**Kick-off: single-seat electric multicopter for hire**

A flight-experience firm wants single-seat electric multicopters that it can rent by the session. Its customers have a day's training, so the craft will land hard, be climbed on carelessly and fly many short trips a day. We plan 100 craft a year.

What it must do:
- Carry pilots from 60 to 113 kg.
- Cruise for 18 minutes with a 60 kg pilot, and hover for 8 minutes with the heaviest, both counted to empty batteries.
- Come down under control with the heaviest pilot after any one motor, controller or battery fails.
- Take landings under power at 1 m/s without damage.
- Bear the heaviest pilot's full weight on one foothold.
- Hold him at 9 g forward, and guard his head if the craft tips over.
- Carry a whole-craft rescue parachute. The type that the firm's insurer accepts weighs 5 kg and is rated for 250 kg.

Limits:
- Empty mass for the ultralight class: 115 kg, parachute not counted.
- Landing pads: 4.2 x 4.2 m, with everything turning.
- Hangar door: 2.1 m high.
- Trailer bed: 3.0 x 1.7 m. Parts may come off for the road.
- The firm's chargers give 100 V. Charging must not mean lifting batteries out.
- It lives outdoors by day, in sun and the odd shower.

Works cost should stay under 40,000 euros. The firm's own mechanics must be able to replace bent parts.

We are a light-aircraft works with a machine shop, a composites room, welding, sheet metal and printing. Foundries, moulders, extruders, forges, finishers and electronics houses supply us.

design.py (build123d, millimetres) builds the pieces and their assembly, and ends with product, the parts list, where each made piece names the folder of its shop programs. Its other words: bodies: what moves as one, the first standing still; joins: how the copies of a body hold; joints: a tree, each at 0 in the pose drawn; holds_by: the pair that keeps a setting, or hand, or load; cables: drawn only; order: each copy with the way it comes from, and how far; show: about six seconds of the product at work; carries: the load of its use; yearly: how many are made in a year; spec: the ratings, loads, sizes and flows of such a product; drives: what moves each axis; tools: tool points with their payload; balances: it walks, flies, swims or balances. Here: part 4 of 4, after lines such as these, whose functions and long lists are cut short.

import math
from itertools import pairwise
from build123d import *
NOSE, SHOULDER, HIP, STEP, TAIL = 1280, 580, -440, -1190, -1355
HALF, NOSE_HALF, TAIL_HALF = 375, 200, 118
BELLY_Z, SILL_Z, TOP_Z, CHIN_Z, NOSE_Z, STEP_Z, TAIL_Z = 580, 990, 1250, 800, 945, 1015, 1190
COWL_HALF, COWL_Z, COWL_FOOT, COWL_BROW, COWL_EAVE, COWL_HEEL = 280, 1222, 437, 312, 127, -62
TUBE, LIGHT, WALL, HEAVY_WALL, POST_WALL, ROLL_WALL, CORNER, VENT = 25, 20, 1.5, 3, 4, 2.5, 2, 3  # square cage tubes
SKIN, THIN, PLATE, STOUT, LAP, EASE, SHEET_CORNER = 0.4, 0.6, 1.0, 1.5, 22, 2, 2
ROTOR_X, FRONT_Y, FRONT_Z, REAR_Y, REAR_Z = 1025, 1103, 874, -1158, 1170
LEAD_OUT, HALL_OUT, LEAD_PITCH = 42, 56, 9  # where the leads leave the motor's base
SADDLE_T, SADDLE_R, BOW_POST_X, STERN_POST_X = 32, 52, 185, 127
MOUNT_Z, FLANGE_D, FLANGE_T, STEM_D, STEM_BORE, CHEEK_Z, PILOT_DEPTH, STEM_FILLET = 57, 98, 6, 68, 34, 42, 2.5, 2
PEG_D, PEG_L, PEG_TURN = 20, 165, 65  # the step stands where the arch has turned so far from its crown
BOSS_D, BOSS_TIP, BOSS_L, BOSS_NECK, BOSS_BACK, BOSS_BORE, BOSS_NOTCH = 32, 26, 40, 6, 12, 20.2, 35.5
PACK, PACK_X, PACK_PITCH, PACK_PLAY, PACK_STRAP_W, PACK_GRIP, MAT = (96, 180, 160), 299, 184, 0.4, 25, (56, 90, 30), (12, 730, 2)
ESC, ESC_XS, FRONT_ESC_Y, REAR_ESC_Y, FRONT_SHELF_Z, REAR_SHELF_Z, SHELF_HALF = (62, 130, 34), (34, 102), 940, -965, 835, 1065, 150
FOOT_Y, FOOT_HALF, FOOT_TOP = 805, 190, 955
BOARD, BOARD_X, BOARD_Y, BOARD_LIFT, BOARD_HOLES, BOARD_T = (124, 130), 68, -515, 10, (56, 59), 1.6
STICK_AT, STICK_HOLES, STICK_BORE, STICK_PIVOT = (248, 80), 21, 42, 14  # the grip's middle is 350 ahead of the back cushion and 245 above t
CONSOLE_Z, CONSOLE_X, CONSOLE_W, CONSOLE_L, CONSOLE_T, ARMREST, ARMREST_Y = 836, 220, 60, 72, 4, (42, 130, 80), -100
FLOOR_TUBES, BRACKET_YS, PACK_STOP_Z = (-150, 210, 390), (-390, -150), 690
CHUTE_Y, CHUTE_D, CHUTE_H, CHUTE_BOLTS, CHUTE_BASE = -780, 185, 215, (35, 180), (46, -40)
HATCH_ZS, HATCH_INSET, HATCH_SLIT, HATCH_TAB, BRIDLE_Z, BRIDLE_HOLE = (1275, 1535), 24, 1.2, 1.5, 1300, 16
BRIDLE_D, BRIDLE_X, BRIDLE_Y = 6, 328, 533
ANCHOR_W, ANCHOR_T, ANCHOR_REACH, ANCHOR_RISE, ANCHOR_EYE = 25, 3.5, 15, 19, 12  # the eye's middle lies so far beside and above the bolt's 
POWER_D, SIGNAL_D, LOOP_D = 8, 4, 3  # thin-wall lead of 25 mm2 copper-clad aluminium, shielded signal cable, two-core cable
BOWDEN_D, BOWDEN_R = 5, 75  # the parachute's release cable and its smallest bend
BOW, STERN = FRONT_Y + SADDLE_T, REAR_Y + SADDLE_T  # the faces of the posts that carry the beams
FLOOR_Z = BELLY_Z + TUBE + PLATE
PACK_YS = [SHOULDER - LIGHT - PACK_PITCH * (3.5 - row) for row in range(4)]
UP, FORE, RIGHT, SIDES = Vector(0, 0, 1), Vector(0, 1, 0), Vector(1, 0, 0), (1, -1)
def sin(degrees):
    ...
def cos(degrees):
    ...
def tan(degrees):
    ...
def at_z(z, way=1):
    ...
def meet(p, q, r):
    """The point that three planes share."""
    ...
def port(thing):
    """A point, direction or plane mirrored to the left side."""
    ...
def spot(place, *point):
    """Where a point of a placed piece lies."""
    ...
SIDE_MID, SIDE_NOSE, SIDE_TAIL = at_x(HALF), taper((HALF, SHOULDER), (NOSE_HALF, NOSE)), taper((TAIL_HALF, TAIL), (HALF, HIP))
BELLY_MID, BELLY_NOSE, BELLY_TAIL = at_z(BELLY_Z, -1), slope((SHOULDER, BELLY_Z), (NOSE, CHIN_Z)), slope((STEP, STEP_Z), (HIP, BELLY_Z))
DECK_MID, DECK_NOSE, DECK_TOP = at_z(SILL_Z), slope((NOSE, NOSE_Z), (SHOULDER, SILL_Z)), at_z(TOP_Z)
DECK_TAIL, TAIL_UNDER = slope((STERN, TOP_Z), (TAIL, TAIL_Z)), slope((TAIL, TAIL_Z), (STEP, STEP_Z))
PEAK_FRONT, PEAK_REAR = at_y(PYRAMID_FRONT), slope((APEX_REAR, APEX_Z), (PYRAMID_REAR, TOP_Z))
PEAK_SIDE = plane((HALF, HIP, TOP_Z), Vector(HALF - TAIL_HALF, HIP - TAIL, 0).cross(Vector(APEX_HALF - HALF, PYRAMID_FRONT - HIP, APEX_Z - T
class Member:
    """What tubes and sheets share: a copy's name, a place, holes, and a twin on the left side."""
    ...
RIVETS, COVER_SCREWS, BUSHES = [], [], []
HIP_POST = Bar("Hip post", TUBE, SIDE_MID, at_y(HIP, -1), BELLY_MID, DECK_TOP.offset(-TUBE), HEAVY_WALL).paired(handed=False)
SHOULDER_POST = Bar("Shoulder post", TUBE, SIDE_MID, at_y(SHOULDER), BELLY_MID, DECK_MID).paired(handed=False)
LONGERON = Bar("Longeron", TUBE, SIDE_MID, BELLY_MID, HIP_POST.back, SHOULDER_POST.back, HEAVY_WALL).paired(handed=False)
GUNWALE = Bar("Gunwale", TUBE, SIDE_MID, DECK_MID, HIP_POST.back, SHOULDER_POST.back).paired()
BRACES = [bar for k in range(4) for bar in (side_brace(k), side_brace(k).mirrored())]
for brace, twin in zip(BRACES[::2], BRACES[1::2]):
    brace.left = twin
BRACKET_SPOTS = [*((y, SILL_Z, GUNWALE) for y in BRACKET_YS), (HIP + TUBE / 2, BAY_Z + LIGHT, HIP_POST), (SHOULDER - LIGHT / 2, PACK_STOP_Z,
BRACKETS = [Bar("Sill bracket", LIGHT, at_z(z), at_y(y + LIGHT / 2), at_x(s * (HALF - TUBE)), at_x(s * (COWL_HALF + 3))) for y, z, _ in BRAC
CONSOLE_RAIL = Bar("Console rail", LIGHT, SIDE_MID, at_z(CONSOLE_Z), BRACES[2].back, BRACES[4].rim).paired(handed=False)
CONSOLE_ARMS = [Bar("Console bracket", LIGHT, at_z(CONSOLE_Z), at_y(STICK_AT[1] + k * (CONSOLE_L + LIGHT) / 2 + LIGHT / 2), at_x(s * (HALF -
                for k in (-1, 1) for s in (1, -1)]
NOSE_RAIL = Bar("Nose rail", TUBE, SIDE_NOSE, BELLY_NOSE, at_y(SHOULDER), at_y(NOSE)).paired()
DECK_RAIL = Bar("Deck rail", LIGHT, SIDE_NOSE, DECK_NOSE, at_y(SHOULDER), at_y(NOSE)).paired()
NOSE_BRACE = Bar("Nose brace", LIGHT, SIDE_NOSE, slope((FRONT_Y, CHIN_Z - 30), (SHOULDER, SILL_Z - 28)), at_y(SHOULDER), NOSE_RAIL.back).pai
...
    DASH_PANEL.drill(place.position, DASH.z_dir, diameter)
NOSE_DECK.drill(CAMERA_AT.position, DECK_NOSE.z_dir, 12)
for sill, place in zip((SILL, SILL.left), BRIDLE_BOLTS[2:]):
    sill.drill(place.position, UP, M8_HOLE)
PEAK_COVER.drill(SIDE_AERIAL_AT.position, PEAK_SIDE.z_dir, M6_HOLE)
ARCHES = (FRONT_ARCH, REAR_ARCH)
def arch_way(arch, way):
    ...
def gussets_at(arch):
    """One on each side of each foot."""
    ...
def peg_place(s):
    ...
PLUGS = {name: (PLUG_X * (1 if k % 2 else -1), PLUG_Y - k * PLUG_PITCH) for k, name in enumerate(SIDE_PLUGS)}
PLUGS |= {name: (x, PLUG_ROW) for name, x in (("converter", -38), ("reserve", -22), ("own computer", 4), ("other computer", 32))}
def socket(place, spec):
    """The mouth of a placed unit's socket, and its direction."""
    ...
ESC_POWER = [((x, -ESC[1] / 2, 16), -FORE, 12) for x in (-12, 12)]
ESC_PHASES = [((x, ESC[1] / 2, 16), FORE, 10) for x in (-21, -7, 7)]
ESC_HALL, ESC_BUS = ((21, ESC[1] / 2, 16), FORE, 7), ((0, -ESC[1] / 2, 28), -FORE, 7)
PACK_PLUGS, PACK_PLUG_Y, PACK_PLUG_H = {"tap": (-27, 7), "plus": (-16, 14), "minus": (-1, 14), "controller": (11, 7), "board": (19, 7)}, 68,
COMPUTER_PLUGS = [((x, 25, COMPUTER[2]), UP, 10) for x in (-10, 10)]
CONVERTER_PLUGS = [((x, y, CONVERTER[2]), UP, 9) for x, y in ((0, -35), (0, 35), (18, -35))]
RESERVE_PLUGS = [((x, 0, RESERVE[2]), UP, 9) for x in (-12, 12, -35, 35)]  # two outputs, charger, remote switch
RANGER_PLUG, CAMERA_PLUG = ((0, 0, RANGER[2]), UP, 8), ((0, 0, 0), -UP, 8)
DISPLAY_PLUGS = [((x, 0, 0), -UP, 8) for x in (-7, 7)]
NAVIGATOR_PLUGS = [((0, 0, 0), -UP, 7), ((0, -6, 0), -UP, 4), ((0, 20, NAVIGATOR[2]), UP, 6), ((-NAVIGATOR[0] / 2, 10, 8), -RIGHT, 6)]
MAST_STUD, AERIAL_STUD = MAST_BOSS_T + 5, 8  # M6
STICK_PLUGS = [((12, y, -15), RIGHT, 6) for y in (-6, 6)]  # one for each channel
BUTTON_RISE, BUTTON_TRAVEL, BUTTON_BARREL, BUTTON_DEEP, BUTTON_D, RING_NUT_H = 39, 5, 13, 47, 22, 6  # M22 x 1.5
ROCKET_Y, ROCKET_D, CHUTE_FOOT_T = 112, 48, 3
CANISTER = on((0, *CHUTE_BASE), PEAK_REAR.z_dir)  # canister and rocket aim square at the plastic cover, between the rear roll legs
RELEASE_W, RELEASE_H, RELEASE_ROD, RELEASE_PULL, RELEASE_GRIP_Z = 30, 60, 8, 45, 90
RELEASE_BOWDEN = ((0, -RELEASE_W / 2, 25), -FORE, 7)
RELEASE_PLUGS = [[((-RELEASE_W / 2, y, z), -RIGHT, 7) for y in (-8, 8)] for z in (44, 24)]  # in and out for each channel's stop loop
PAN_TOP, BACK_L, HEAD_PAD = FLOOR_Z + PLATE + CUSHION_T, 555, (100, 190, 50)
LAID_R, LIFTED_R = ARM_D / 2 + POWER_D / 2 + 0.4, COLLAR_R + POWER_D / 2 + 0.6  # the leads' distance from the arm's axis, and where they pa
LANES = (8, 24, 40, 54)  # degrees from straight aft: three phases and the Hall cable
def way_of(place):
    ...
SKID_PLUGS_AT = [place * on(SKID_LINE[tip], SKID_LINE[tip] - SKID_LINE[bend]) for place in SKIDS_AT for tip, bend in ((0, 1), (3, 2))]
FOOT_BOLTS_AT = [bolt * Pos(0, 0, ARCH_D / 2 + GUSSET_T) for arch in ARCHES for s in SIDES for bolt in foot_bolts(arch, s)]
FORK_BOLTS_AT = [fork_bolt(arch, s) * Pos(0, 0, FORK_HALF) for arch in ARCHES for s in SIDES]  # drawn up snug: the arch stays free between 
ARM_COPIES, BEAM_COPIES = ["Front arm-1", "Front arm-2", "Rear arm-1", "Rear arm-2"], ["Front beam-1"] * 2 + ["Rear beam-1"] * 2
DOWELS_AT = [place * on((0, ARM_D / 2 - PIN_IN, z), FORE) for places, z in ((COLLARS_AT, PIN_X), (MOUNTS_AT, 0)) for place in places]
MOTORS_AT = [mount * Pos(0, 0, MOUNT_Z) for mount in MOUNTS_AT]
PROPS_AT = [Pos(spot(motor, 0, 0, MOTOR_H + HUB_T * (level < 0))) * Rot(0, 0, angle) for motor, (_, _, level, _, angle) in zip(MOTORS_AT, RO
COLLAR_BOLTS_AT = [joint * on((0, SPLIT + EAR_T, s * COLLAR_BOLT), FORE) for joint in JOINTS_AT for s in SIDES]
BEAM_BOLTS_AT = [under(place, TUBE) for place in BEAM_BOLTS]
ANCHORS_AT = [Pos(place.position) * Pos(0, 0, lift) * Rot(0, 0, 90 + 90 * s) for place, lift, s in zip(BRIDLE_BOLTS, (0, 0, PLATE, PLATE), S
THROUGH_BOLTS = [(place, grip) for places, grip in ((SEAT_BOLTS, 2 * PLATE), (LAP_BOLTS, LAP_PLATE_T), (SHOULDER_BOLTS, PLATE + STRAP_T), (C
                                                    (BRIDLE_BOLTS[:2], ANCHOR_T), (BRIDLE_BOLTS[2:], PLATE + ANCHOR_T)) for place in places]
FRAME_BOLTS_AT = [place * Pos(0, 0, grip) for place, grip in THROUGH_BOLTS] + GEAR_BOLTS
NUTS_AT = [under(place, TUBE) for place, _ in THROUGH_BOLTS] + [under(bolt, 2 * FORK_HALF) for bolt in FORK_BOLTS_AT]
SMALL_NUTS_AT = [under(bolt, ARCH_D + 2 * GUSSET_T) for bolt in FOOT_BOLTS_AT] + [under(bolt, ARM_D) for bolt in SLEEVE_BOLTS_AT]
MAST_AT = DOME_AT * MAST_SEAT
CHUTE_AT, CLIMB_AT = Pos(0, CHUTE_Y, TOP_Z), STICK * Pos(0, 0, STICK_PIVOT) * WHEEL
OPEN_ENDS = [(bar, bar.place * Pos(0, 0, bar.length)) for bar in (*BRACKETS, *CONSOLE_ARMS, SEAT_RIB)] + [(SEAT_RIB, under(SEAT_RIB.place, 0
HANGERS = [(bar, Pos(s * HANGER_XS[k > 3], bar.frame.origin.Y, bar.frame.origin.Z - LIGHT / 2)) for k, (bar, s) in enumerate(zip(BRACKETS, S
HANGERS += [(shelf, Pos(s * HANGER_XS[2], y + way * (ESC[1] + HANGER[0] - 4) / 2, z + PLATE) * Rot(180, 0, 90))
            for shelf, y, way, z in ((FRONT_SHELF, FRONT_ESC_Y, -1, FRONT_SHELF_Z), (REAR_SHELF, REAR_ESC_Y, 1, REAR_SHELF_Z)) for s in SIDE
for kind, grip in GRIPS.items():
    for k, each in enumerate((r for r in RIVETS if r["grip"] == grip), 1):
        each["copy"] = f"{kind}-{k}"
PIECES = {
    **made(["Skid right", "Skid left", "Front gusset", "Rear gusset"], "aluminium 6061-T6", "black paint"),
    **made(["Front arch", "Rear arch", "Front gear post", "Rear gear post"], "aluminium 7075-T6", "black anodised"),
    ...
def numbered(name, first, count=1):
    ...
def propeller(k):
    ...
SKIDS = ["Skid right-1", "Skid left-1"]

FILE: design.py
SIDE_WELDS = [(LONGERON, HIP_POST), (LONGERON, SHOULDER_POST), (GUNWALE, HIP_POST), (GUNWALE, SHOULDER_POST), (NOSE_RAIL, SHOULDER_POST), (DECK_RAIL, SHOULDER_POST),
              (NOSE_BRACE, SHOULDER_POST), (NOSE_BRACE, NOSE_RAIL), (TAIL_RAIL, HIP_POST), (TOP_RAIL, HARNESS_CROSS), (TOP_RAIL, STERN_TOP), (TAIL_POST, TAIL_RAIL),
              (TAIL_POST, TOP_RAIL), (TAIL_BRACE, HIP_POST), (TAIL_BRACE, TAIL_POST), (BOOM_TOP, STERN_TOP), (BOOM_LOW, TAIL_RAIL), (BOOM_LOW, BOOM_TOP),
              (FRONT_LEG, TOP_RAIL), (REAR_LEG, TOP_RAIL), (HIP_CROSS, HIP_POST), (SEAT_REAR_CROSS, LONGERON), (SEAT_FRONT_CROSS, LONGERON), (SHOULDER_CROSS, SHOULDER_POST),
              (DASH_CROSS, SHOULDER_POST), (TRAY_CROSS, HIP_POST), (HARNESS_CROSS, HIP_POST), (CHUTE_FRONT, TOP_RAIL), (CHUTE_REAR, TOP_RAIL), (STERN_LOW, TAIL_RAIL),
              (BELLY_CROSS, TAIL_RAIL), (TIP_CROSS, BOOM_TOP), (FOOT_CROSS, NOSE_RAIL), (BOW_LOW, NOSE_RAIL), (BOW_TOP, DECK_RAIL), (BOW_POST, BOW_LOW), (BOW_POST, BOW_TOP),
              (STERN_POST, STERN_LOW), (STERN_POST, STERN_TOP), (TAIL_STAY, HIP_POST), (TAIL_STAY, TAIL_POST),
              (ROLL_CROSS, TOP_RAIL), (ROLL_STRUT, TOP_RAIL), (ROLL_STRUT, TAIL_BRACE), (STRUT, HARNESS_CROSS), (STRUT, ROLL_CROSS),
              (REAR_STRUT, ROLL_CROSS), (REAR_STRUT, CHUTE_FRONT), (CONSOLE_RAIL, BRACES[2]), (CONSOLE_RAIL, BRACES[4])]
SIDE_WELDS += [(bar, LONGERON) for bar in FLOOR_CROSSES] + [(brace, rail) for brace in BRACES[::2] for rail in (LONGERON, GUNWALE)]
WELDS = [pair for a, b in SIDE_WELDS for pair in ((a.copy, b.copy), (a.left.copy, b.left.copy))]
for k, s in enumerate(SIDES):
    WELDS += [(bracket.copy, (host if s > 0 else host.left).copy) for bracket, (*_, host) in zip(BRACKETS[k::2], BRACKET_SPOTS)]
    WELDS += [(arm.copy, other) for arm in CONSOLE_ARMS[k::2] for other in (f"Console rail-{k + 1}", f"Console plate-{k + 1}")]
WELDS += [("Apex cap-1", leg.copy) for leg in (FRONT_LEG, FRONT_LEG.left, REAR_LEG, REAR_LEG.left)]
WELDS += [(f"Crush bush-{k}", bush["in"]) for k, bush in enumerate(BUSHES, 1)]
JOINS = [[a, b, "weld"] for a, b in WELDS]  # TIG with 5356 rod; the cage's tubes are sized on their strength as welded
JOINS += [[f"Step peg-{k}", host, "glue"] for k in (1, 2) for host in (f"Step boss-{k}", "Front arch-1")]  # epoxy; the bores carry the load
JOINS += [[f"Rivet nut-{k}", each["in"], "stake"] for k, each in enumerate(COVER_SCREWS, 1)]
JOINS += [["Edge trim-1", COWL.copy, "glue"], ["Armrest-1", BAY_COVER.copy, "glue"]]
JOINS += [[f"Square plug-{k}", bar.copy, "press"] for k, (bar, _) in enumerate(OPEN_ENDS, 1)]
JOINS += [[f"Loom hanger-{k}", bar.copy, "glue"] for k, (bar, _) in enumerate(HANGERS, 1)]
JOINS += [[f"Beam grommet-{k}", skin.copy, "glue"] for k, skin in enumerate((SIDE_SKIN, SIDE_SKIN.left), 1)]
JOINS += [[f"Pack mat-{k + 1}", f"Pack tray-{k // 2 + 1}", "glue"] for k in range(4)]
JOINS += [[f"Skid plug-{k + 1}", SKIDS[k // 2], "press"] for k in range(4)]
JOINS += [[f"Dowel-{k}", host, "press"] for k, host in enumerate(numbered("Collar half", 1, 8) + numbered("Motor mount", 1, 8), 1)]
for c, (arm, beam) in enumerate(zip(ARM_COPIES, BEAM_COPIES)):
    JOINS += [[f"Arm sleeve-{c + 1}", arm, "glue"], [f"Arm plug-{c + 1}", arm, "press"], [f"Collar half-{c + 5}", beam, "clamp"], [f"Beam saddle-{c + 1}", beam, "clamp"]]
    JOINS += [[half, beam, "clamp"] for half in (f"Collar cap-{c + 1}", f"Collar half-{c + 1}")]
    JOINS += [[mount, arm, "clamp"] for mount in numbered("Motor mount", 2 * c + 1, 2)] + [[tie, arm, "tie"] for tie in numbered("Cable tie", 3 * c + 1, 3)]
JOINS += [[f"Pack strap-{k + 1}", other, "tie"] for k in range(8) for other in (f"Battery pack-{k + 1}", f"Pack tray-{k // 4 + 1}")]  # hooked in the tray and buckled
JOINS += [["Seat cushion-1", "Seat-1", "glue"], ["Back cushion-1", "Seat-1", "glue"], ["Head pad-1", HEAD_BOARD.copy, "glue"]]
JOINS += [[insert, "Dome-1", "press"] for insert in numbered("Insert", 1, 4)]  # melted in


# ---------------------------------------------------------------- order of assembly
def put(copies, way=UP, travel=300):
    copies = [copies] if isinstance(copies, (str, Member)) else copies
    return {"put": [getattr(c, "copy", c) for c in copies], "from": list(Vector(way)), "travel": travel}


def lead_in(copies, *moves):
    """Along straight moves, given from its place outward."""
    return {"put": put(copies)["put"], "path": [list(Vector(move)) for move in moves]}


def each_side(member, way, travel=300):
    return [put(member, way, travel), put(member.left, port(Vector(way)), travel)]


def by_way(items, travel):
    """One step for each direction among (copy, direction)."""
    ways = {}
    for copy, way in items:
        ways.setdefault(tuple(round(v, 6) + 0.0 for v in way), []).append(copy)
    return [put(copies, way, travel) for way, copies in ways.items()]


def riveted(*sheets):
    heads = {each.copy for sheet in sheets for each in (sheet, sheet.left)}
    return by_way([(r["copy"], r["normal"]) for r in RIVETS if r["layers"][0] in heads], 15)


def screwed_on(*sheets):
    covers = {each.copy for sheet in sheets for each in (sheet, sheet.left)}
    return by_way([(f"Cover screw-{k}", each["normal"]) for k, each in enumerate(COVER_SCREWS, 1) if each["cover"] in covers], 15)


def mounted(units, way):
    return [put(units, way, 80), *by_way([(f"Unit screw-{k}", s["normal"]) for k, s in enumerate(UNIT_SCREWS, 1) if s["unit"] in units], 15)]


def fastened(name, places, first, count, travel):
    return [put(f"{name}-{k}", way_of(places[k - 1]), travel) for k in range(first, first + count)]


def group(name, *steps):
    return {"group": name, "steps": list(steps)}


def with_dowel(name, host, k):
    return group(name, put(host), put(f"Dowel-{k}", way_of(DOWELS_AT[k - 1]), 20))


def bolted(first, count):
    """Bolts through the cage's bushes, and their nuts."""
    return [*fastened("Frame bolt", FRAME_BOLTS_AT, first, count, 50), *fastened("Lock nut", NUTS_AT, first, count, 20)]


GEAR_STEPS = [put(SKIDS)]
for end, arch in zip(("Front", "Rear"), ARCHES):
    GEAR_STEPS += [put(f"{end} arch-1", arch_way(arch, FORE), 100), *(put(f"{end} gusset-{j + 1}", way_of(place) * side, 30) for j, (place, side) in enumerate(zip(gussets_at(arch), (1, -1, -1, 1)))),
                   put(numbered(f"{end} gear post", 1, 2), arch_way(arch, FORE), 60)]
GEAR_STEPS += [*fastened("Foot bolt", FOOT_BOLTS_AT, 1, 16, 55), *fastened("Small lock nut", SMALL_NUTS_AT, 1, 16, 15),
               *fastened("Fork bolt", FORK_BOLTS_AT, 1, 4, 70), *fastened("Lock nut", NUTS_AT, len(THROUGH_BOLTS) + 1, 4, 20),
               put(numbered("Step boss", 1, 2), -FORE, 30), put(numbered("Step peg", 1, 2), -FORE, 100), *fastened("Skid plug", SKID_PLUGS_AT, 1, 4, 30)]

CAGE_STEPS = [put(LONGERON), put(HIP_POST, -FORE), put(SHOULDER_POST, FORE), put(BRACES[::2], RIGHT), put(GUNWALE),
              put([HIP_CROSS, SEAT_REAR_CROSS, SEAT_FRONT_CROSS, *FLOOR_CROSSES, SHOULDER_CROSS, DASH_CROSS, TRAY_CROSS], -RIGHT),
              put([HIP_POST.left, SHOULDER_POST.left], -RIGHT), put([LONGERON.left, GUNWALE.left], -RIGHT), put(BRACES[1::2], -RIGHT), put(HARNESS_CROSS),
              put(BRACKETS[::2], -RIGHT, 30), put(BRACKETS[1::2], RIGHT, 30), *each_side(CONSOLE_RAIL, RIGHT), put(CONSOLE_ARMS, UP, 50), put(numbered("Console plate", 1, 2), UP, 50),
              *each_side(NOSE_RAIL, FORE), *each_side(NOSE_BRACE, (0, 1, 1)), *each_side(DECK_RAIL, UP),
              put([FOOT_CROSS, BOW_LOW], -UP), put([BOW_POST, BOW_POST.left]), put(BOW_TOP),
              *each_side(TAIL_RAIL, -FORE), *each_side(TAIL_STAY, RIGHT), *each_side(TAIL_BRACE, -FORE), *each_side(TAIL_POST, SIDE_TAIL.z_dir), *each_side(ROLL_STRUT, UP), *each_side(TOP_RAIL, UP),
              put([BELLY_CROSS, STERN_LOW], -UP), put([STERN_POST, STERN_POST.left]), put([ROLL_CROSS, CHUTE_FRONT, CHUTE_REAR, STERN_TOP]), put([STRUT, STRUT.left, REAR_STRUT, REAR_STRUT.left]),
              *each_side(BOOM_LOW, -FORE), *each_side(BOOM_TOP, UP), put(TIP_CROSS),
              *each_side(FRONT_LEG, RIGHT), *each_side(REAR_LEG, RIGHT), put("Apex cap-1"),
              *fastened("Crush bush", [bush["place"] for bush in BUSHES], 1, len(BUSHES), 35)]

ORDER = [*GEAR_STEPS, group("cage", *CAGE_STEPS), put("@cage"), *fastened("Frame bolt", FRAME_BOLTS_AT, len(THROUGH_BOLTS) + 1, len(GEAR_BOLTS), 50),
         *fastened("Square plug", [place for _, place in OPEN_ENDS], 1, len(OPEN_ENDS) - 2, 15),
         *by_way([(f"Rivet nut-{k}", each["normal"]) for k, each in enumerate(COVER_SCREWS, 1)], 15),
         *(lead_in(sheet, UP * 10, RIGHT * -140 * s, FORE * -20, UP * 400, FORE * 60, UP * 400) for sheet, s in ((PACK_TRAY, 1), (PACK_TRAY.left, -1))),
         lead_in(FLOOR, UP * 10, FORE * -20, UP * 400, FORE * 60, UP * 400), *riveted(FLOOR, PACK_TRAY), put([PACK_STOP, PACK_STOP.left], UP, 50), *riveted(PACK_STOP),
         put(numbered("Pack mat", 1, 4), UP, 50), *mounted(["Range sensor-1"], UP), *mounted(["Range sensor-2"], UP),
         *(lead_in(f"Loom hanger-{k}", UP * -10, RIGHT * -130 * s, FORE * 30, UP * 500) for k, s in enumerate(SIDES * 3, 1)),
         group("front shelf", put(FRONT_SHELF), *mounted(numbered("Motor controller", 1, 4), UP), put(numbered("Loom hanger", 7, 2), UP, 50)), lead_in("@front shelf", UP * 10, FORE * -60, UP * 450),
         lead_in(FOOT_PLATE, UP * 5, FORE * -330, UP * 600), *riveted(FRONT_SHELF, FOOT_PLATE),
         group("rear shelf", put(REAR_SHELF), *mounted(numbered("Motor controller", 5, 4) + numbered("Flight computer", 1, 2) + numbered("Converter", 1, 2) + ["Reserve battery-1"], UP),
               put(numbered("Loom hanger", 9, 2), UP, 50), put(numbered("Standoff", 1, 8), UP, 30), put(numbered("Board screw", 1, 8), -UP, 15), put(numbered("Interlock board", 1, 2), UP, 50),
               put(numbered("Board screw", 9, 4) + numbered("Lid pillar", 1, 4), UP, 15), put(BOARD_LID, UP, 50), put(numbered("Board screw", 13, 4), UP, 15)),
         lead_in("@rear shelf", UP * 35, FORE * 750, UP * 300), *riveted(REAR_SHELF),
         put(numbered("Beam saddle", 1, 4), -FORE, 30), put(["Front beam-1", "Rear beam-1"], RIGHT, 1000)]
for c, (s, *_) in enumerate(CORNERS):
    ORDER += [with_dowel(f"beam cap {c + 1}", f"Collar half-{c + 5}", c + 5), lead_in(f"@beam cap {c + 1}", FORE * -28, RIGHT * -15 * s, UP * 200)]
ORDER += [*fastened("Beam bolt", BEAM_BOLTS_AT, 1, 8, 80),
          lead_in("Parachute-1", UP * 25, PEAK_REAR.z_dir * 600), *fastened("Frame bolt", FRAME_BOLTS_AT, 9, 4, 50),
          *(lead_in(nut, UP * -rise, RIGHT * 500 * s) for s, rise, nut in zip(SIDES * 2, (35, 35, 60, 60), numbered("Lock nut", 9, 4))),
          put("Navigator-1", UP, 50), put(numbered("Unit screw", len(UNIT_SCREWS) + 1, 2), -UP, 15),
          put("Hanging aerial-1", -UP, 30), put("Thin nut-3", UP, 15),
          group("dome", put("Dome-1"), put(numbered("Insert", 1, 4), -UP, 15), put("Mast-1", way_of(MAST_AT), 30), put("Thin nut-1", -way_of(MAST_AT), 15)),
          put("@dome", UP, 120), put(numbered("Unit screw", len(UNIT_SCREWS) + 3, 4), -UP, 15),
          *each_side(SIDE_SKIN, RIGHT, 400), *riveted(SIDE_SKIN), {"put": numbered("Beam grommet", 1, 2), "in_place": "threaded"}]  # laid round the window's edge
for k, (_, corner, level, *_) in enumerate(ROTORS, 1):
    motor = [f"Motor {part}-{k}" for part in ("base", "stator", "bell", "magnets")] + numbered("Bearing outer", 2 * k - 1, 2) + numbered("Bearing inner", 2 * k - 1, 2)
    ORDER.append(group(f"drive {k}", put(f"Motor mount-{k}"), put(f"Dowel-{k + 8}", way_of(DOWELS_AT[k + 7]), 20), put(motor, UP * level, 50), put(numbered("Motor screw", 4 * k - 3, 4), UP * -level, 25)))
for c, ((s, *_), arm) in enumerate(zip(CORNERS, ARM_COPIES)):
    upper, lower = 2 * c + 1, 2 * c + 2
    ORDER += [group(f"arm {c + 1}", put(arm), put(f"Arm sleeve-{c + 1}", RIGHT * -s, 100), put(f"Arm plug-{c + 1}", RIGHT * s, 30),
                    put(f"Sleeve bolt-{upper}", -FORE, 65), put(f"Small lock nut-{16 + upper}", FORE, 15),
                    put(f"@drive {upper}", FORE * s, 120), put(f"@drive {lower}", FORE * -s, 120),
                    put(numbered("Clamp screw", 2 * upper - 1, 2), FORE * s, 50), put(numbered("Clamp screw", 2 * lower - 1, 2), FORE * -s, 50)),
              put(f"@arm {c + 1}", RIGHT * s, 100), put(f"Sleeve bolt-{lower}", -FORE, 65), put(f"Small lock nut-{16 + lower}", FORE, 15),
              with_dowel(f"collar half {c + 1}", f"Collar half-{c + 1}", c + 1), put(f"@collar half {c + 1}", -FORE, 40), put(f"Collar cap-{c + 1}", FORE, 40)]
ORDER += [*fastened("Collar bolt", COLLAR_BOLTS_AT, 1, 8, 40), {"put": numbered("Cable tie", 1, 12), "in_place": "tied"},
          put(["Joystick base-1", "Joystick grip-1", "Climb wheel-1"], UP, 60), put(["Release holder-1", "Release handle-1"], UP, 80), put(numbered("Console screw", 1, 8), UP, 15),
          put(TAIL_PANEL, TAIL_UNDER.z_dir, 100), put(TAIL_DECK, (0, -1, 1), 100), put(NOSE_PANEL, FORE, 100), *riveted(TAIL_PANEL, TAIL_DECK, NOSE_PANEL),
          put([SILL, SILL.left]), *riveted(SILL), put(numbered("Bridle anchor", 1, 4), UP, 30), *bolted(13, 2), *fastened("Frame bolt", FRAME_BOLTS_AT, 15, 2, 50),
          *(lead_in(nut, UP * -25, RIGHT * -150 * s, UP * 200) for s, nut in zip(SIDES, numbered("Lock nut", 15, 2)))]
# The packs' poles are dead until their contactors close. Each pack goes over the tray's lip at the third place, and slides to its own.
for side, s in enumerate(SIDES):
    ORDER += [lead_in(f"Battery pack-{4 * side + row + 1}", UP * 1, *([FORE * (PACK_YS[2] - PACK_YS[row])] * (row != 2)), UP * 36, RIGHT * -140 * s, UP * 700) for row in (0, 1, 3, 2)]
ORDER += [{"put": numbered("Pack strap", 1, 8), "in_place": "tied"},
          *(lead_in(cover, UP * 1.5, RIGHT * -145 * s, FORE * -10, UP * 700) for cover, s in ((BAY_COVER, 1), (BAY_COVER.left, -1))), *screwed_on(BAY_COVER), put("Armrest-1", UP, 30),
          group("seat", put(SEAT_RIB), *fastened("Square plug", [place for _, place in OPEN_ENDS], len(OPEN_ENDS) - 1, 2, 15), put(SEAT, SEAT_BACK.z_dir, 50), *riveted(SEAT)), put("@seat", (0, 0.2, 1), 700),
          *bolted(1, 4), put("Seat cushion-1", (0, 0.3, 1), 500), put("Back cushion-1", SEAT_BACK.z_dir, 150), put("Harness-1", (0, 0.2, 1), 30), *fastened("Frame bolt", FRAME_BOLTS_AT, 7, 2, 50),
          *(lead_in(bolt, UP * 50, RIGHT * -110 * s, UP * 700) for s, bolt in zip(SIDES, numbered("Frame bolt", 5, 2))), *fastened("Lock nut", NUTS_AT, 5, 2, 20),
          *(lead_in(nut, UP * -30, RIGHT * 180 * s, FORE * 200, UP * 200) for s, nut in zip(SIDES, numbered("Lock nut", 7, 2))),
          group("nose deck", put(NOSE_DECK), *mounted(["Nose camera-1"], DECK_NOSE.z_dir)), put("@nose deck"), *screwed_on(NOSE_DECK),
          group("instrument panel", put(DASH_PANEL), *mounted(["Display-1"], DASH.z_dir), put(["Stop body-1", "Stop head-1"], DASH.z_dir, 30), put(["Key body-1", "Key lock-1"], DASH.z_dir, 30),
                put(["Stop nut-1", "Key nut-1"], -DASH.z_dir, 30), put(["Stop contacts-1", "Key contacts-1"], -DASH.z_dir, 30)),
          group("cowl", put(COWL), put("@instrument panel", -UP), put("Edge trim-1", -FORE, 20)), put("@cowl"), *riveted(COWL), *screwed_on(COWL),
          group("pyramid side", put(PEAK_COVER), put("Side aerial-1", PEAK_SIDE.z_dir, 30), put("Thin nut-2", -PEAK_SIDE.z_dir, 15)),
          put("@pyramid side", RIGHT), put(PEAK_COVER.left, -RIGHT), lead_in(HEAD_BOARD, UP * 35, FORE * 15), *riveted(HEAD_BOARD), put("Head pad-1", FORE, 200),
          put(NOSE_BELLY, BELLY_NOSE.z_dir, 150), put(TAIL_BELLY, BELLY_TAIL.z_dir, 150), put(CHUTE_COVER, (0, -1, 0.3)), *screwed_on(NOSE_BELLY, TAIL_BELLY, CHUTE_COVER)]
for k, (_, _, level, *_) in enumerate(ROTORS, 1):
    ORDER += [put(propeller(k), UP * level, 60), put(f"Propeller plate-{k}", UP * level, 30), put(numbered("Propeller screw", 6 * k - 5, 6), UP * level, 40)]


# ---------------------------------------------------------------- cables
# Each lead ends in a keyed plug, which isn't drawn
def cable(d, colour, *corners, radius=0):
    """A cable along straight runs, with round bends between them."""
    corners = [Vector(p) for p in corners]
    ways = [(b - a).normalized() for a, b in pairwise(corners)]
    through = [(corners[0], ways[0])]
    for corner, (before, after) in zip(corners[1:], pairwise(ways)):
        run = max(max(radius, 3.3 * d) * tan(before.get_angle(after) / 2), 4)
        through += [(corner - before * run, before), (corner + after * run, after)]
    through.append((corners[-1], ways[-1]))
    return {"d": d, "finish": f"{colour} rubber", "through": [["airframe", [round(v, 1) for v in p], [round(v, 3) for v in way]] for p, way in through]}


def tail(place, spec, length):
    """A socket's mouth, and a point straight out from it."""
    mouth, way = socket(place, spec)
    return [mouth, mouth + way * length]


def hop(a, b, z):
    """A signal cable between two sockets that face up."""
    return cable(SIGNAL_D, "grey", a, (a.X, a.Y, z), (b.X, b.Y, z), b)


PACK_TOP, LANE_Z, LANE_X, LANE_PITCH = FLOOR_Z + MAT[2] + PACK[2], SILL_Z - 37, 300, 8  # lanes run through the hangers under the sills
KEY_LANE = 5  # the key's lead passes the joystick in the outermost lane
LAYERS = (PACK_TOP + 8, PACK_TOP + 19)  # in a bay, a pack's leads pass over those of the next


def plug(name, level):
    return spot(BOARDS_AT[CHANNELS.index(level)], *PLUGS[name], BOARD_T)


def trunk(name, level, x, z):
    """From a plug of a board out under the lid, over the shelf's edge and down."""
    start = plug(name, level)
    layer, y = REAR_TOP + (40 if level * x < 0 else 46), start.Y + 3 * level
    return [start, (start.X, start.Y, layer), (x, y, layer), Vector(x, y, z)]


def drop_x(s, lane):
    return s * (SHELF_HALF + LAP + LANE_PITCH * lane)


def along_sill(s, lane, end):
    """From beside the rear shelf forward, in one of the lanes."""
    x, y = s * (LANE_X + LANE_PITCH * lane), HIP + 15 - 6 * lane
    return [(drop_x(s, lane), y, LANE_Z), (x, y, LANE_Z), Vector(x, end, LANE_Z)]


def to_cockpit(name, level, s, lane, end):
    return [*trunk(name, level, drop_x(s, lane), LANE_Z), *along_sill(s, lane, end)]


def up_cowl(s, end, behind):
    """From a lane under the coaming, up the cowl's wing and into the instrument panel."""
    x = s * (COWL_HALF - 16)
    return [(x, behind.Y, LANE_Z), (x, behind.Y, behind.Z), behind, end]


def motor_leads(k):
    _, corner, level, *_ = ROTORS[k]
    s, y, z, _ = CORNERS[corner]

    def beside(x, angle, radius):
        return Vector(s * x, y - radius * cos(angle), z + level * radius * sin(angle))

    leads, phases = [], sorted(ESC_PHASES, key=lambda spec: -level * abs(socket(ESCS_AT[k], spec)[0].X))
    for j, (angle, spec) in enumerate(zip(LANES, [*phases, ESC_HALL])):
        phase, joint = j < 3, CORNERS[corner][3]
        start = 90 + math.degrees(math.asin((j - 1) * LEAD_PITCH / LAID_R)) if phase else 90
        first, out = beside(ROTOR_X - (LEAD_OUT if phase else HALL_OUT), start, LAID_R if phase else LAID_R + 7), (LAID_R if phase else LAID_R + 7)
        run = [(first.X, first.Y, z + level * MOUNT_Z), first, (s * (ROTOR_X - 80), first.Y, first.Z), beside(ROTOR_X - 112, (start + angle) / 2, out + 2.5),
               beside(ROTOR_X - 146, angle, LAID_R + 0.3), beside(ROTOR_X - 175, angle, LAID_R), beside(joint + 72, angle, LAID_R), beside(joint + 50, angle, LIFTED_R)]
        mouth, ahead = tail(ESCS_AT[k], spec, 14)
        lane = beside(0, angle, LIFTED_R)
        if y > 0:
            run += [(mouth.X, lane.Y, lane.Z), *([] if phase else [(mouth.X, lane.Y - 35, lane.Z + 4 * level)]), ahead, mouth]
        else:
            x, back = 0.8 * mouth.X, y - LIFTED_R - (3 if phase else 10)
            run += [beside(STERN_POST_X + 70, angle, LIFTED_R), (s * (STERN_POST_X + 25), back, lane.Z), (x, back, lane.Z), (x, back, mouth.Z), (x, STERN + TUBE + 5, mouth.Z), ahead, mouth]
        leads.append(cable(POWER_D if phase else SIGNAL_D, "black", *run))
    return leads


def from_pack(k, name, way, layer, aside=0):
    """From one of a pack's plugs along its bay, forward or aft, and out of it."""
    x, diameter = PACK_PLUGS[name]
    post = spot(PACKS_AT[k], x, PACK_PLUG_Y, 0)
    start, x = Vector(post.X, post.Y + way * diameter / 2, LAYERS[0]), post.X + PACK_SPOTS[k][0] * aside
    rise = [start + FORE * way * 8, (x, start.Y + way * 50, LAYERS[1])] * layer
    return [start, *rise, Vector(x, SHOULDER + 20 if way > 0 else HIP - 20, LAYERS[layer])]


def battery_leads(k):
    """Each pack has a cable from its channel's board, and feeds and links the controller of one motor."""
    s, y = PACK_SPOTS[k]
    row = PACK_YS.index(y)
    way, far = 1 if row > 1 else -1, int(row in (1, 2))
    level = 1 if far else -1
    esc = next(at for at, rotor in zip(ESCS_AT, ROTORS) if CORNERS[rotor[1]][0] == s and (rotor[1] < 2) == (way > 0) and rotor[2] == level)
    edge = (FOOT_HALF if way > 0 else SHELF_HALF + 10) + 15

    def lead(d, colour, name, spec, reach, beside):
        end, before = tail(esc, spec, reach)
        turn = Vector(s * (edge + beside), before.Y, before.Z)
        return cable(d, colour, *from_pack(k, name, way, far), turn - FORE * way * 60, turn, before, end)

    leads = []
    for colour, name, spec in zip(("red", "black"), ("plus", "minus"), ESC_POWER):
        rank = 2 * far + (abs(socket(esc, spec)[0].X) < abs(esc.position.X))
        leads.append(lead(POWER_D, colour, name, spec, 30 + 9 * rank, 27 - 9 * rank))
    leads.append(lead(SIGNAL_D, "grey", "controller", ESC_BUS, 14 + 6 * far, 42 - 6 * far))
    run = from_pack(k, "board", -1, 1, 5 * row)
    leads.append(cable(SIGNAL_D, "grey", *trunk(f"{'right' if s > 0 else 'left'} {'front' if way > 0 else 'rear'} rotor", level, run[-1].X, LAYERS[1]), *run[-2::-1]))
    return leads


def terminal(place, x, y, behind=30):
    """Where a two-core cable meets the screw terminals of a panel switch, and a point behind that. Its cores aren't drawn apart"""
    return [spot(place, x, y, -BUTTON_DEEP), spot(place, x, y, -BUTTON_DEEP - behind)]


def stop_loop(level):
    """A channel's own two-core cable: one core passes the handle's switch, the stop button and the key, and the other comes back."""
    k = CHANNELS.index(level)
    (inlet, _), (outlet, _) = (socket(HANDLE_AT, spec) for spec in RELEASE_PLUGS[k])
    run, stop, key = to_cockpit("stop loop", level, -1, k, inlet.Y), 10 * k - 5, -10 * k
    x, button = run[-1].X, terminal(STOP_AT, stop, -12, 30 + LANE_PITCH * k)
    return [cable(LOOP_D, "yellow", *run, (x, inlet.Y, inlet.Z), inlet),
            cable(LOOP_D, "yellow", outlet, (x, outlet.Y, outlet.Z), (x, outlet.Y, LANE_Z), (x, button[1].Y, LANE_Z), *up_cowl(-1, *button)),
            cable(LOOP_D, "yellow", *terminal(STOP_AT, stop, 12, 38 - 8 * k), *terminal(KEY_AT, key, 12, 38 - 8 * k)[::-1])]


def channel_cables(level):
    k, s = CHANNELS.index(level), -level
    inlet, outlet, _ = (socket(CONVERTERS_AT[1 - k], spec)[0] for spec in CONVERTER_PLUGS)
    own, other = sorted((socket(COMPUTERS_AT[1 - k], spec)[0] for spec in COMPUTER_PLUGS), key=lambda p: -abs(p.X))
    ranger, stick = socket(RANGERS_AT[1 - k], RANGER_PLUG)[0], tail(STICK, STICK_PLUGS[k], 30)
    down, run = trunk("range sensor", level, s * (PACK_X + PACK_PLUGS["board"][0]), LAYERS[0]), to_cockpit("joystick", level, 1, 3 + k, ARMREST_Y)
    low = Vector(run[-1].X + LANE_PITCH, ARMREST_Y, CONSOLE_Z + SIGNAL_D)  # the joystick's lead drops beside the arm pad and passes under the hand
    edge, tapped_pack = s * (SHELF_HALF + 12), PACK_SPOTS.index((s, PACK_YS[1 - k]))
    return [cable(SIGNAL_D, "red", *from_pack(tapped_pack, "tap", -1, 1 - k), (edge, inlet.Y, REAR_TOP - 40), (edge, inlet.Y, REAR_TOP + 55), (inlet.X, inlet.Y, REAR_TOP + 55), inlet),
            hop(outlet, plug("converter", level), REAR_TOP + 52), hop(socket(RESERVE_AT, RESERVE_PLUGS[k])[0], plug("reserve", level), REAR_TOP + 67),
            hop(own, plug("own computer", level), REAR_TOP + 47), hop(other, plug("other computer", -level), REAR_TOP + 57 + 5 * k),
            cable(SIGNAL_D, "grey", *down, (down[-1].X, HIP + 60, LAYERS[0]), (ranger.X, ranger.Y, LAYERS[0] - 40), ranger),
            cable(SIGNAL_D, "grey", *run, low, (low.X, stick[0].Y, low.Z), *stick[::-1]), *stop_loop(level)]

def bridle(s):
    """Two legs a side, of 6 mm rope: out of the hatch, along the pyramid's foot to the rear anchor, and on down the hip post and along the sill to the front one.
    Tape holds them until the canopy pulls them free. They meet above the centre of mass, so the craft hangs level. Their splices aren't drawn"""
    lie, legs = BRIDLE_D / 2 + PLATE + 3, []
    for k, anchor in enumerate((ANCHORS_AT[0], ANCHORS_AT[2])):
        lane, eye = at_z(BRIDLE_Z - 15 - BRIDLE_D * k), spot(anchor, ANCHOR_REACH, 0, ANCHOR_RISE)
        out, over = BRIDLE_OUT + PEAK_REAR.y_dir * BRIDLE_D * (0.5 - k), PEAK_SIDE.offset(lie)
        run = [spot(CHUTE_AT * CANISTER, CHUTE_D / 2 * cos(35 + 5 * k), -CHUTE_D / 2 * sin(35 + 5 * k), CHUTE_H - 40), out - PEAK_REAR.z_dir * 35, out + PEAK_REAR.z_dir * 22,
               meet(over.offset(6), lane, PEAK_REAR.offset(16)), meet(over, lane, PEAK_REAR.offset(-40)), meet(over, lane, HEAD_WALL.offset(14))]
        if k:
            x, y = HALF - TUBE + 2, HIP + TUBE + lie + 4
            run += [(x, y, TOP_Z + 16), (x, y, SILL_Z + lie - 2), (x, eye.Y - 120, SILL_Z + lie - 2), eye - Vector(20, 15, 0)]
        legs.append(cable(BRIDLE_D, "black", *(Vector(p) if s > 0 else port(Vector(p)) for p in (*run, eye))))
    return legs


def cockpit_cables():
    screen, video = (tail(DISPLAY_AT, spec, 90) for spec in DISPLAY_PLUGS)
    camera, handle, rocket = tail(CAMERA_AT, CAMERA_PLUG, 22), tail(HANDLE_AT, RELEASE_BOWDEN, 30), spot(CHUTE_AT * CANISTER, -ROCKET_D / 2, ROCKET_Y, 30)
    charger, remote = (socket(RESERVE_AT, spec)[0] for spec in RESERVE_PLUGS[2:])
    master, aloft, x = terminal(KEY_AT, 10, 0, 20), plug("instrument", -1), -LANE_X - 4 * LANE_PITCH
    bus, radio, mast, whip_lead = (tail(DOME_AT, spec, 14) for spec in NAVIGATOR_PLUGS)
    return [cable(SIGNAL_D, "grey", *to_cockpit("instrument", 1, -1, 2, screen[1].Y), *up_cowl(-1, *screen)),
            cable(SIGNAL_D, "grey", *video, (0, COWL_FOOT - 45, SILL_Z - 28), (0, FOOT_Y, SILL_Z - 28), *camera[::-1]),
            hop(socket(CONVERTERS_AT[1], CONVERTER_PLUGS[2])[0], charger, REAR_TOP + 58),
            cable(LOOP_D, "blue", remote, (remote.X, remote.Y, REAR_TOP + 75), (drop_x(1, KEY_LANE), HIP - 170, REAR_TOP + 75), (drop_x(1, KEY_LANE), HIP - 170, LANE_Z), *along_sill(1, KEY_LANE, master[1].Y), *up_cowl(1, *master)),
            cable(SIGNAL_D, "grey", aloft, (aloft.X, aloft.Y, REAR_TOP + 62), (0, HIP + 18, REAR_TOP + 62), (0, HIP + 18, TOP_Z - 70), (0, aloft.Y, TOP_Z - 70), (0, aloft.Y, TOP_Z + 30), bus[1] - UP * 50, bus[0]),
            cable(2, "black", radio[0], radio[1] - UP * 60, spot(SIDE_AERIAL_AT, 0, 0, -30), spot(SIDE_AERIAL_AT, 0, 0, -AERIAL_STUD)),
            cable(2, "black", *mast, spot(MAST_AT, 0, 0, -MAST_STUD - 12), spot(MAST_AT, 0, 0, -MAST_STUD)),
            cable(2, "black", *whip_lead, spot(HANGING_AERIAL_AT, 0, 0, -AERIAL_STUD - 1)),
            cable(BOWDEN_D, "red", *handle, (x, BRACKET_YS[1] + BOWDEN_R / 2, LANE_Z), (x, HIP - TUBE / 2, LANE_Z), rocket - RIGHT * BOWDEN_R, rocket, radius=BOWDEN_R)]  # parachute release


CABLES = [lead for k in range(8) for lead in (*motor_leads(k), *battery_leads(k))] + [lead for k in SIDES for lead in (*channel_cables(k), *bridle(k))] + cockpit_cables()
PILOT_KG, PEAK_THRUST = 113, 560  # N: half of what a pair gives at peak torque, 1.9 times its share in hover
ROTOR_NAMES = [f"{name} rotor" for name, *_ in ROTORS]


def spin(turns, seconds, steady=True):
    return {"move": {name: 360 * turns * rotor[3] for name, rotor in zip(ROTOR_NAMES, ROTORS)}, "seconds": seconds, "steady": steady}


product = {
    "name": "Single-seat coaxial electric multicopter",
    "yearly": 100,
    "pieces": PIECES,
    "bodies": {"airframe": [],
               **{name: [f"Motor bell-{k}", f"Motor magnets-{k}", *numbered("Bearing inner", 2 * k - 1, 2), propeller(k), f"Propeller plate-{k}", *numbered("Propeller screw", 6 * k - 5, 6)]
                  for k, name in enumerate(ROTOR_NAMES, 1)},
               "joystick": ["Joystick grip-1"], "climb wheel": ["Climb wheel-1"], "stop button": ["Stop head-1"], "key": ["Key lock-1"], "parachute handle": ["Release handle-1"]},
    "joins": JOINS,
    "joints": [*({"name": name, "type": "hinge", "on": "airframe", "moves": name, "at": list(prop.position), "axis": [0, 0, 1]} for name, prop in zip(ROTOR_NAMES, PROPS_AT)),
               {"name": "joystick", "type": "ball", "on": "airframe", "moves": "joystick", "at": list(spot(STICK, 0, 0, STICK_PIVOT)), "axis": [0, 0, 1], "range": [-18, 18], "holds_by": ["Joystick base-1", "Joystick grip-1"]},
               {"name": "climb wheel", "type": "hinge", "on": "joystick", "moves": "climb wheel", "at": list(CLIMB_AT.position), "axis": [-1, 0, 0], "range": [-35, 35], "holds_by": ["Joystick grip-1", "Climb wheel-1"]},
               {"name": "stop button", "type": "slide", "on": "airframe", "moves": "stop button", "at": list(spot(STOP_AT, 0, 0, BUTTON_RISE)), "axis": list(-DASH.z_dir), "range": [0, BUTTON_TRAVEL], "holds_by": ["Stop body-1", "Stop head-1"]},
               {"name": "key", "type": "hinge", "on": "airframe", "moves": "key", "at": list(KEY_AT.position), "axis": list(DASH.z_dir), "range": [-90, 0], "holds_by": ["Key body-1", "Key lock-1"]},
               {"name": "parachute handle", "type": "slide", "on": "airframe", "moves": "parachute handle", "at": list(HANDLE_AT.position), "axis": [0, 0, 1], "range": [0, RELEASE_PULL],
                "holds_by": ["Release holder-1", "Release handle-1"]}],
    # Direct drive, 0.251 N m per ampere. In hover with the heaviest pilot a pair lifts 600 N. The lower rotor is run faster, so that both packs drain alike:
    # 23 N m at 2000 rpm above and 20 N m at 2220 rpm below, 4.7 kW each. The peak of 48 N m takes 191 A and comes at 2900 rpm.
    # If one rotor or one whole channel stops, the partner holds the corner down to the ground with 38 N m at 2600 rpm: 151 A.
    "drives": [{"joint": name, "by": [f"Motor base-{k}", f"Motor bell-{k}"], "rated": 28, "peak": 48, "speed": 19200, "brake": False} for k, name in enumerate(ROTOR_NAMES, 1)],
    "tools": [{"on": "Seat-1", "at": [0, -100, PAN_TOP], "payload_kg": PILOT_KG}],
    "balances": True,
    # Two channels that share no fuse, plug or cable: A drives the four upper rotors and B the four lower ones, each through its own interlock board.
    # Rails
    #   89 V (100 full, 80 under peak load), eight separate ones, 200 A peak and 61 A in hover: pack (200 A fuse, contactor) > controller (200 A), by a red and a black lead of 25 mm2.
    #     When its coil line goes live, a pack precharges the controller through its own relay and resistor, and only then closes its contactor.
    #   12 V, 8 A for each channel: a converter on the tap of one of its own packs, and an output of the reserve battery, joined by diodes on the board. A's converter charges the reserve.
    #   12 V armed, 1 A for each channel: board (3 A fuse) > parachute handle's switch > stop button > key > board > one fuse and one flyback diode for each contactor's coil.
    #     Each of the three has a contact for each channel, so it drops all eight contactors; a fault in one loop drops only that channel's four.
    #     Both computers sense both armed rails, and before each flight they see each switch open each loop.
    #   5 V, 1 A: a regulator on each board for its own flight computer.
    # Key: at 0 all is off; at -45 it switches on the reserve, and with it the computers and the display; at -90 it also closes both stop loops. No rail is joined to the cage.
    # Each motor: its own controller, by three phase leads of 25 mm2 and a Hall cable, tied along the aft side of its arm. Each controller feeds its own fan. No motor has a brake.
    # Each rotor has its own latched plug and cable: board > pack (coil, 12 V, CAN) > controller (CAN). The packs report each cell's voltage and their temperature on it.
    # Flight bus of each channel, 250 kbit/s: its four packs and controllers, one channel of the joystick, and both computers.
    # Instrument bus of each channel, fused apart: its own computer and range sensor; on A the display and, through it, the camera; on B the navigator.
    # Coaxial leads join the navigator to the mast and to the two whip aerials.
    "cables": CABLES,
    "order": ORDER,
    "show": [{"move": {"key": -90}, "seconds": 0.5}, spin(1, 1.5, steady=False), {"move": spin(5, 2)["move"] | {"climb wheel": 30}, "seconds": 2, "steady": True},
             {"move": spin(11, 2)["move"] | {"climb wheel": 0, "joystick.tilt": 12}, "seconds": 2, "steady": True}],
    "carries": [{"on": ["Seat-1"], "newtons": round(9.81 * PILOT_KG)}],
    # The pieces come to about 125 kg with the parachute, and the leads add about 6: 11 kg more than the class allows.
    # The packs hold 7.1 kWh: 0.3 hours in cruise with a pilot of 60 kg, but 10 minutes of hover with the heaviest, both to empty.
    # The gear sinks 14 mm under the loaded craft. Its arches yield at 4.8 g, the skids at 4 g and the cage's welds at about 3 g, which is a landing at 1.1 m/s.
    # The harness's anchors hold the heaviest pilot at 9 g forward.
    "spec": {"grams": 120000, "volts": 100, "run_hours": 0.3,
             "loads": [{"on": "Step peg-1", "newtons": round(9.81 * PILOT_KG), "way": [0, 0, -1], "at": list(spot(peg_place(1), 0, 0, (BOSS_L + PEG_L) / 2))},
                       *({"on": f"Motor base-{k}", "newtons": PEAK_THRUST, "way": [0, 0, 1], "at": list(motor.position)} for k, motor in enumerate(MOTORS_AT, 1))]},
}
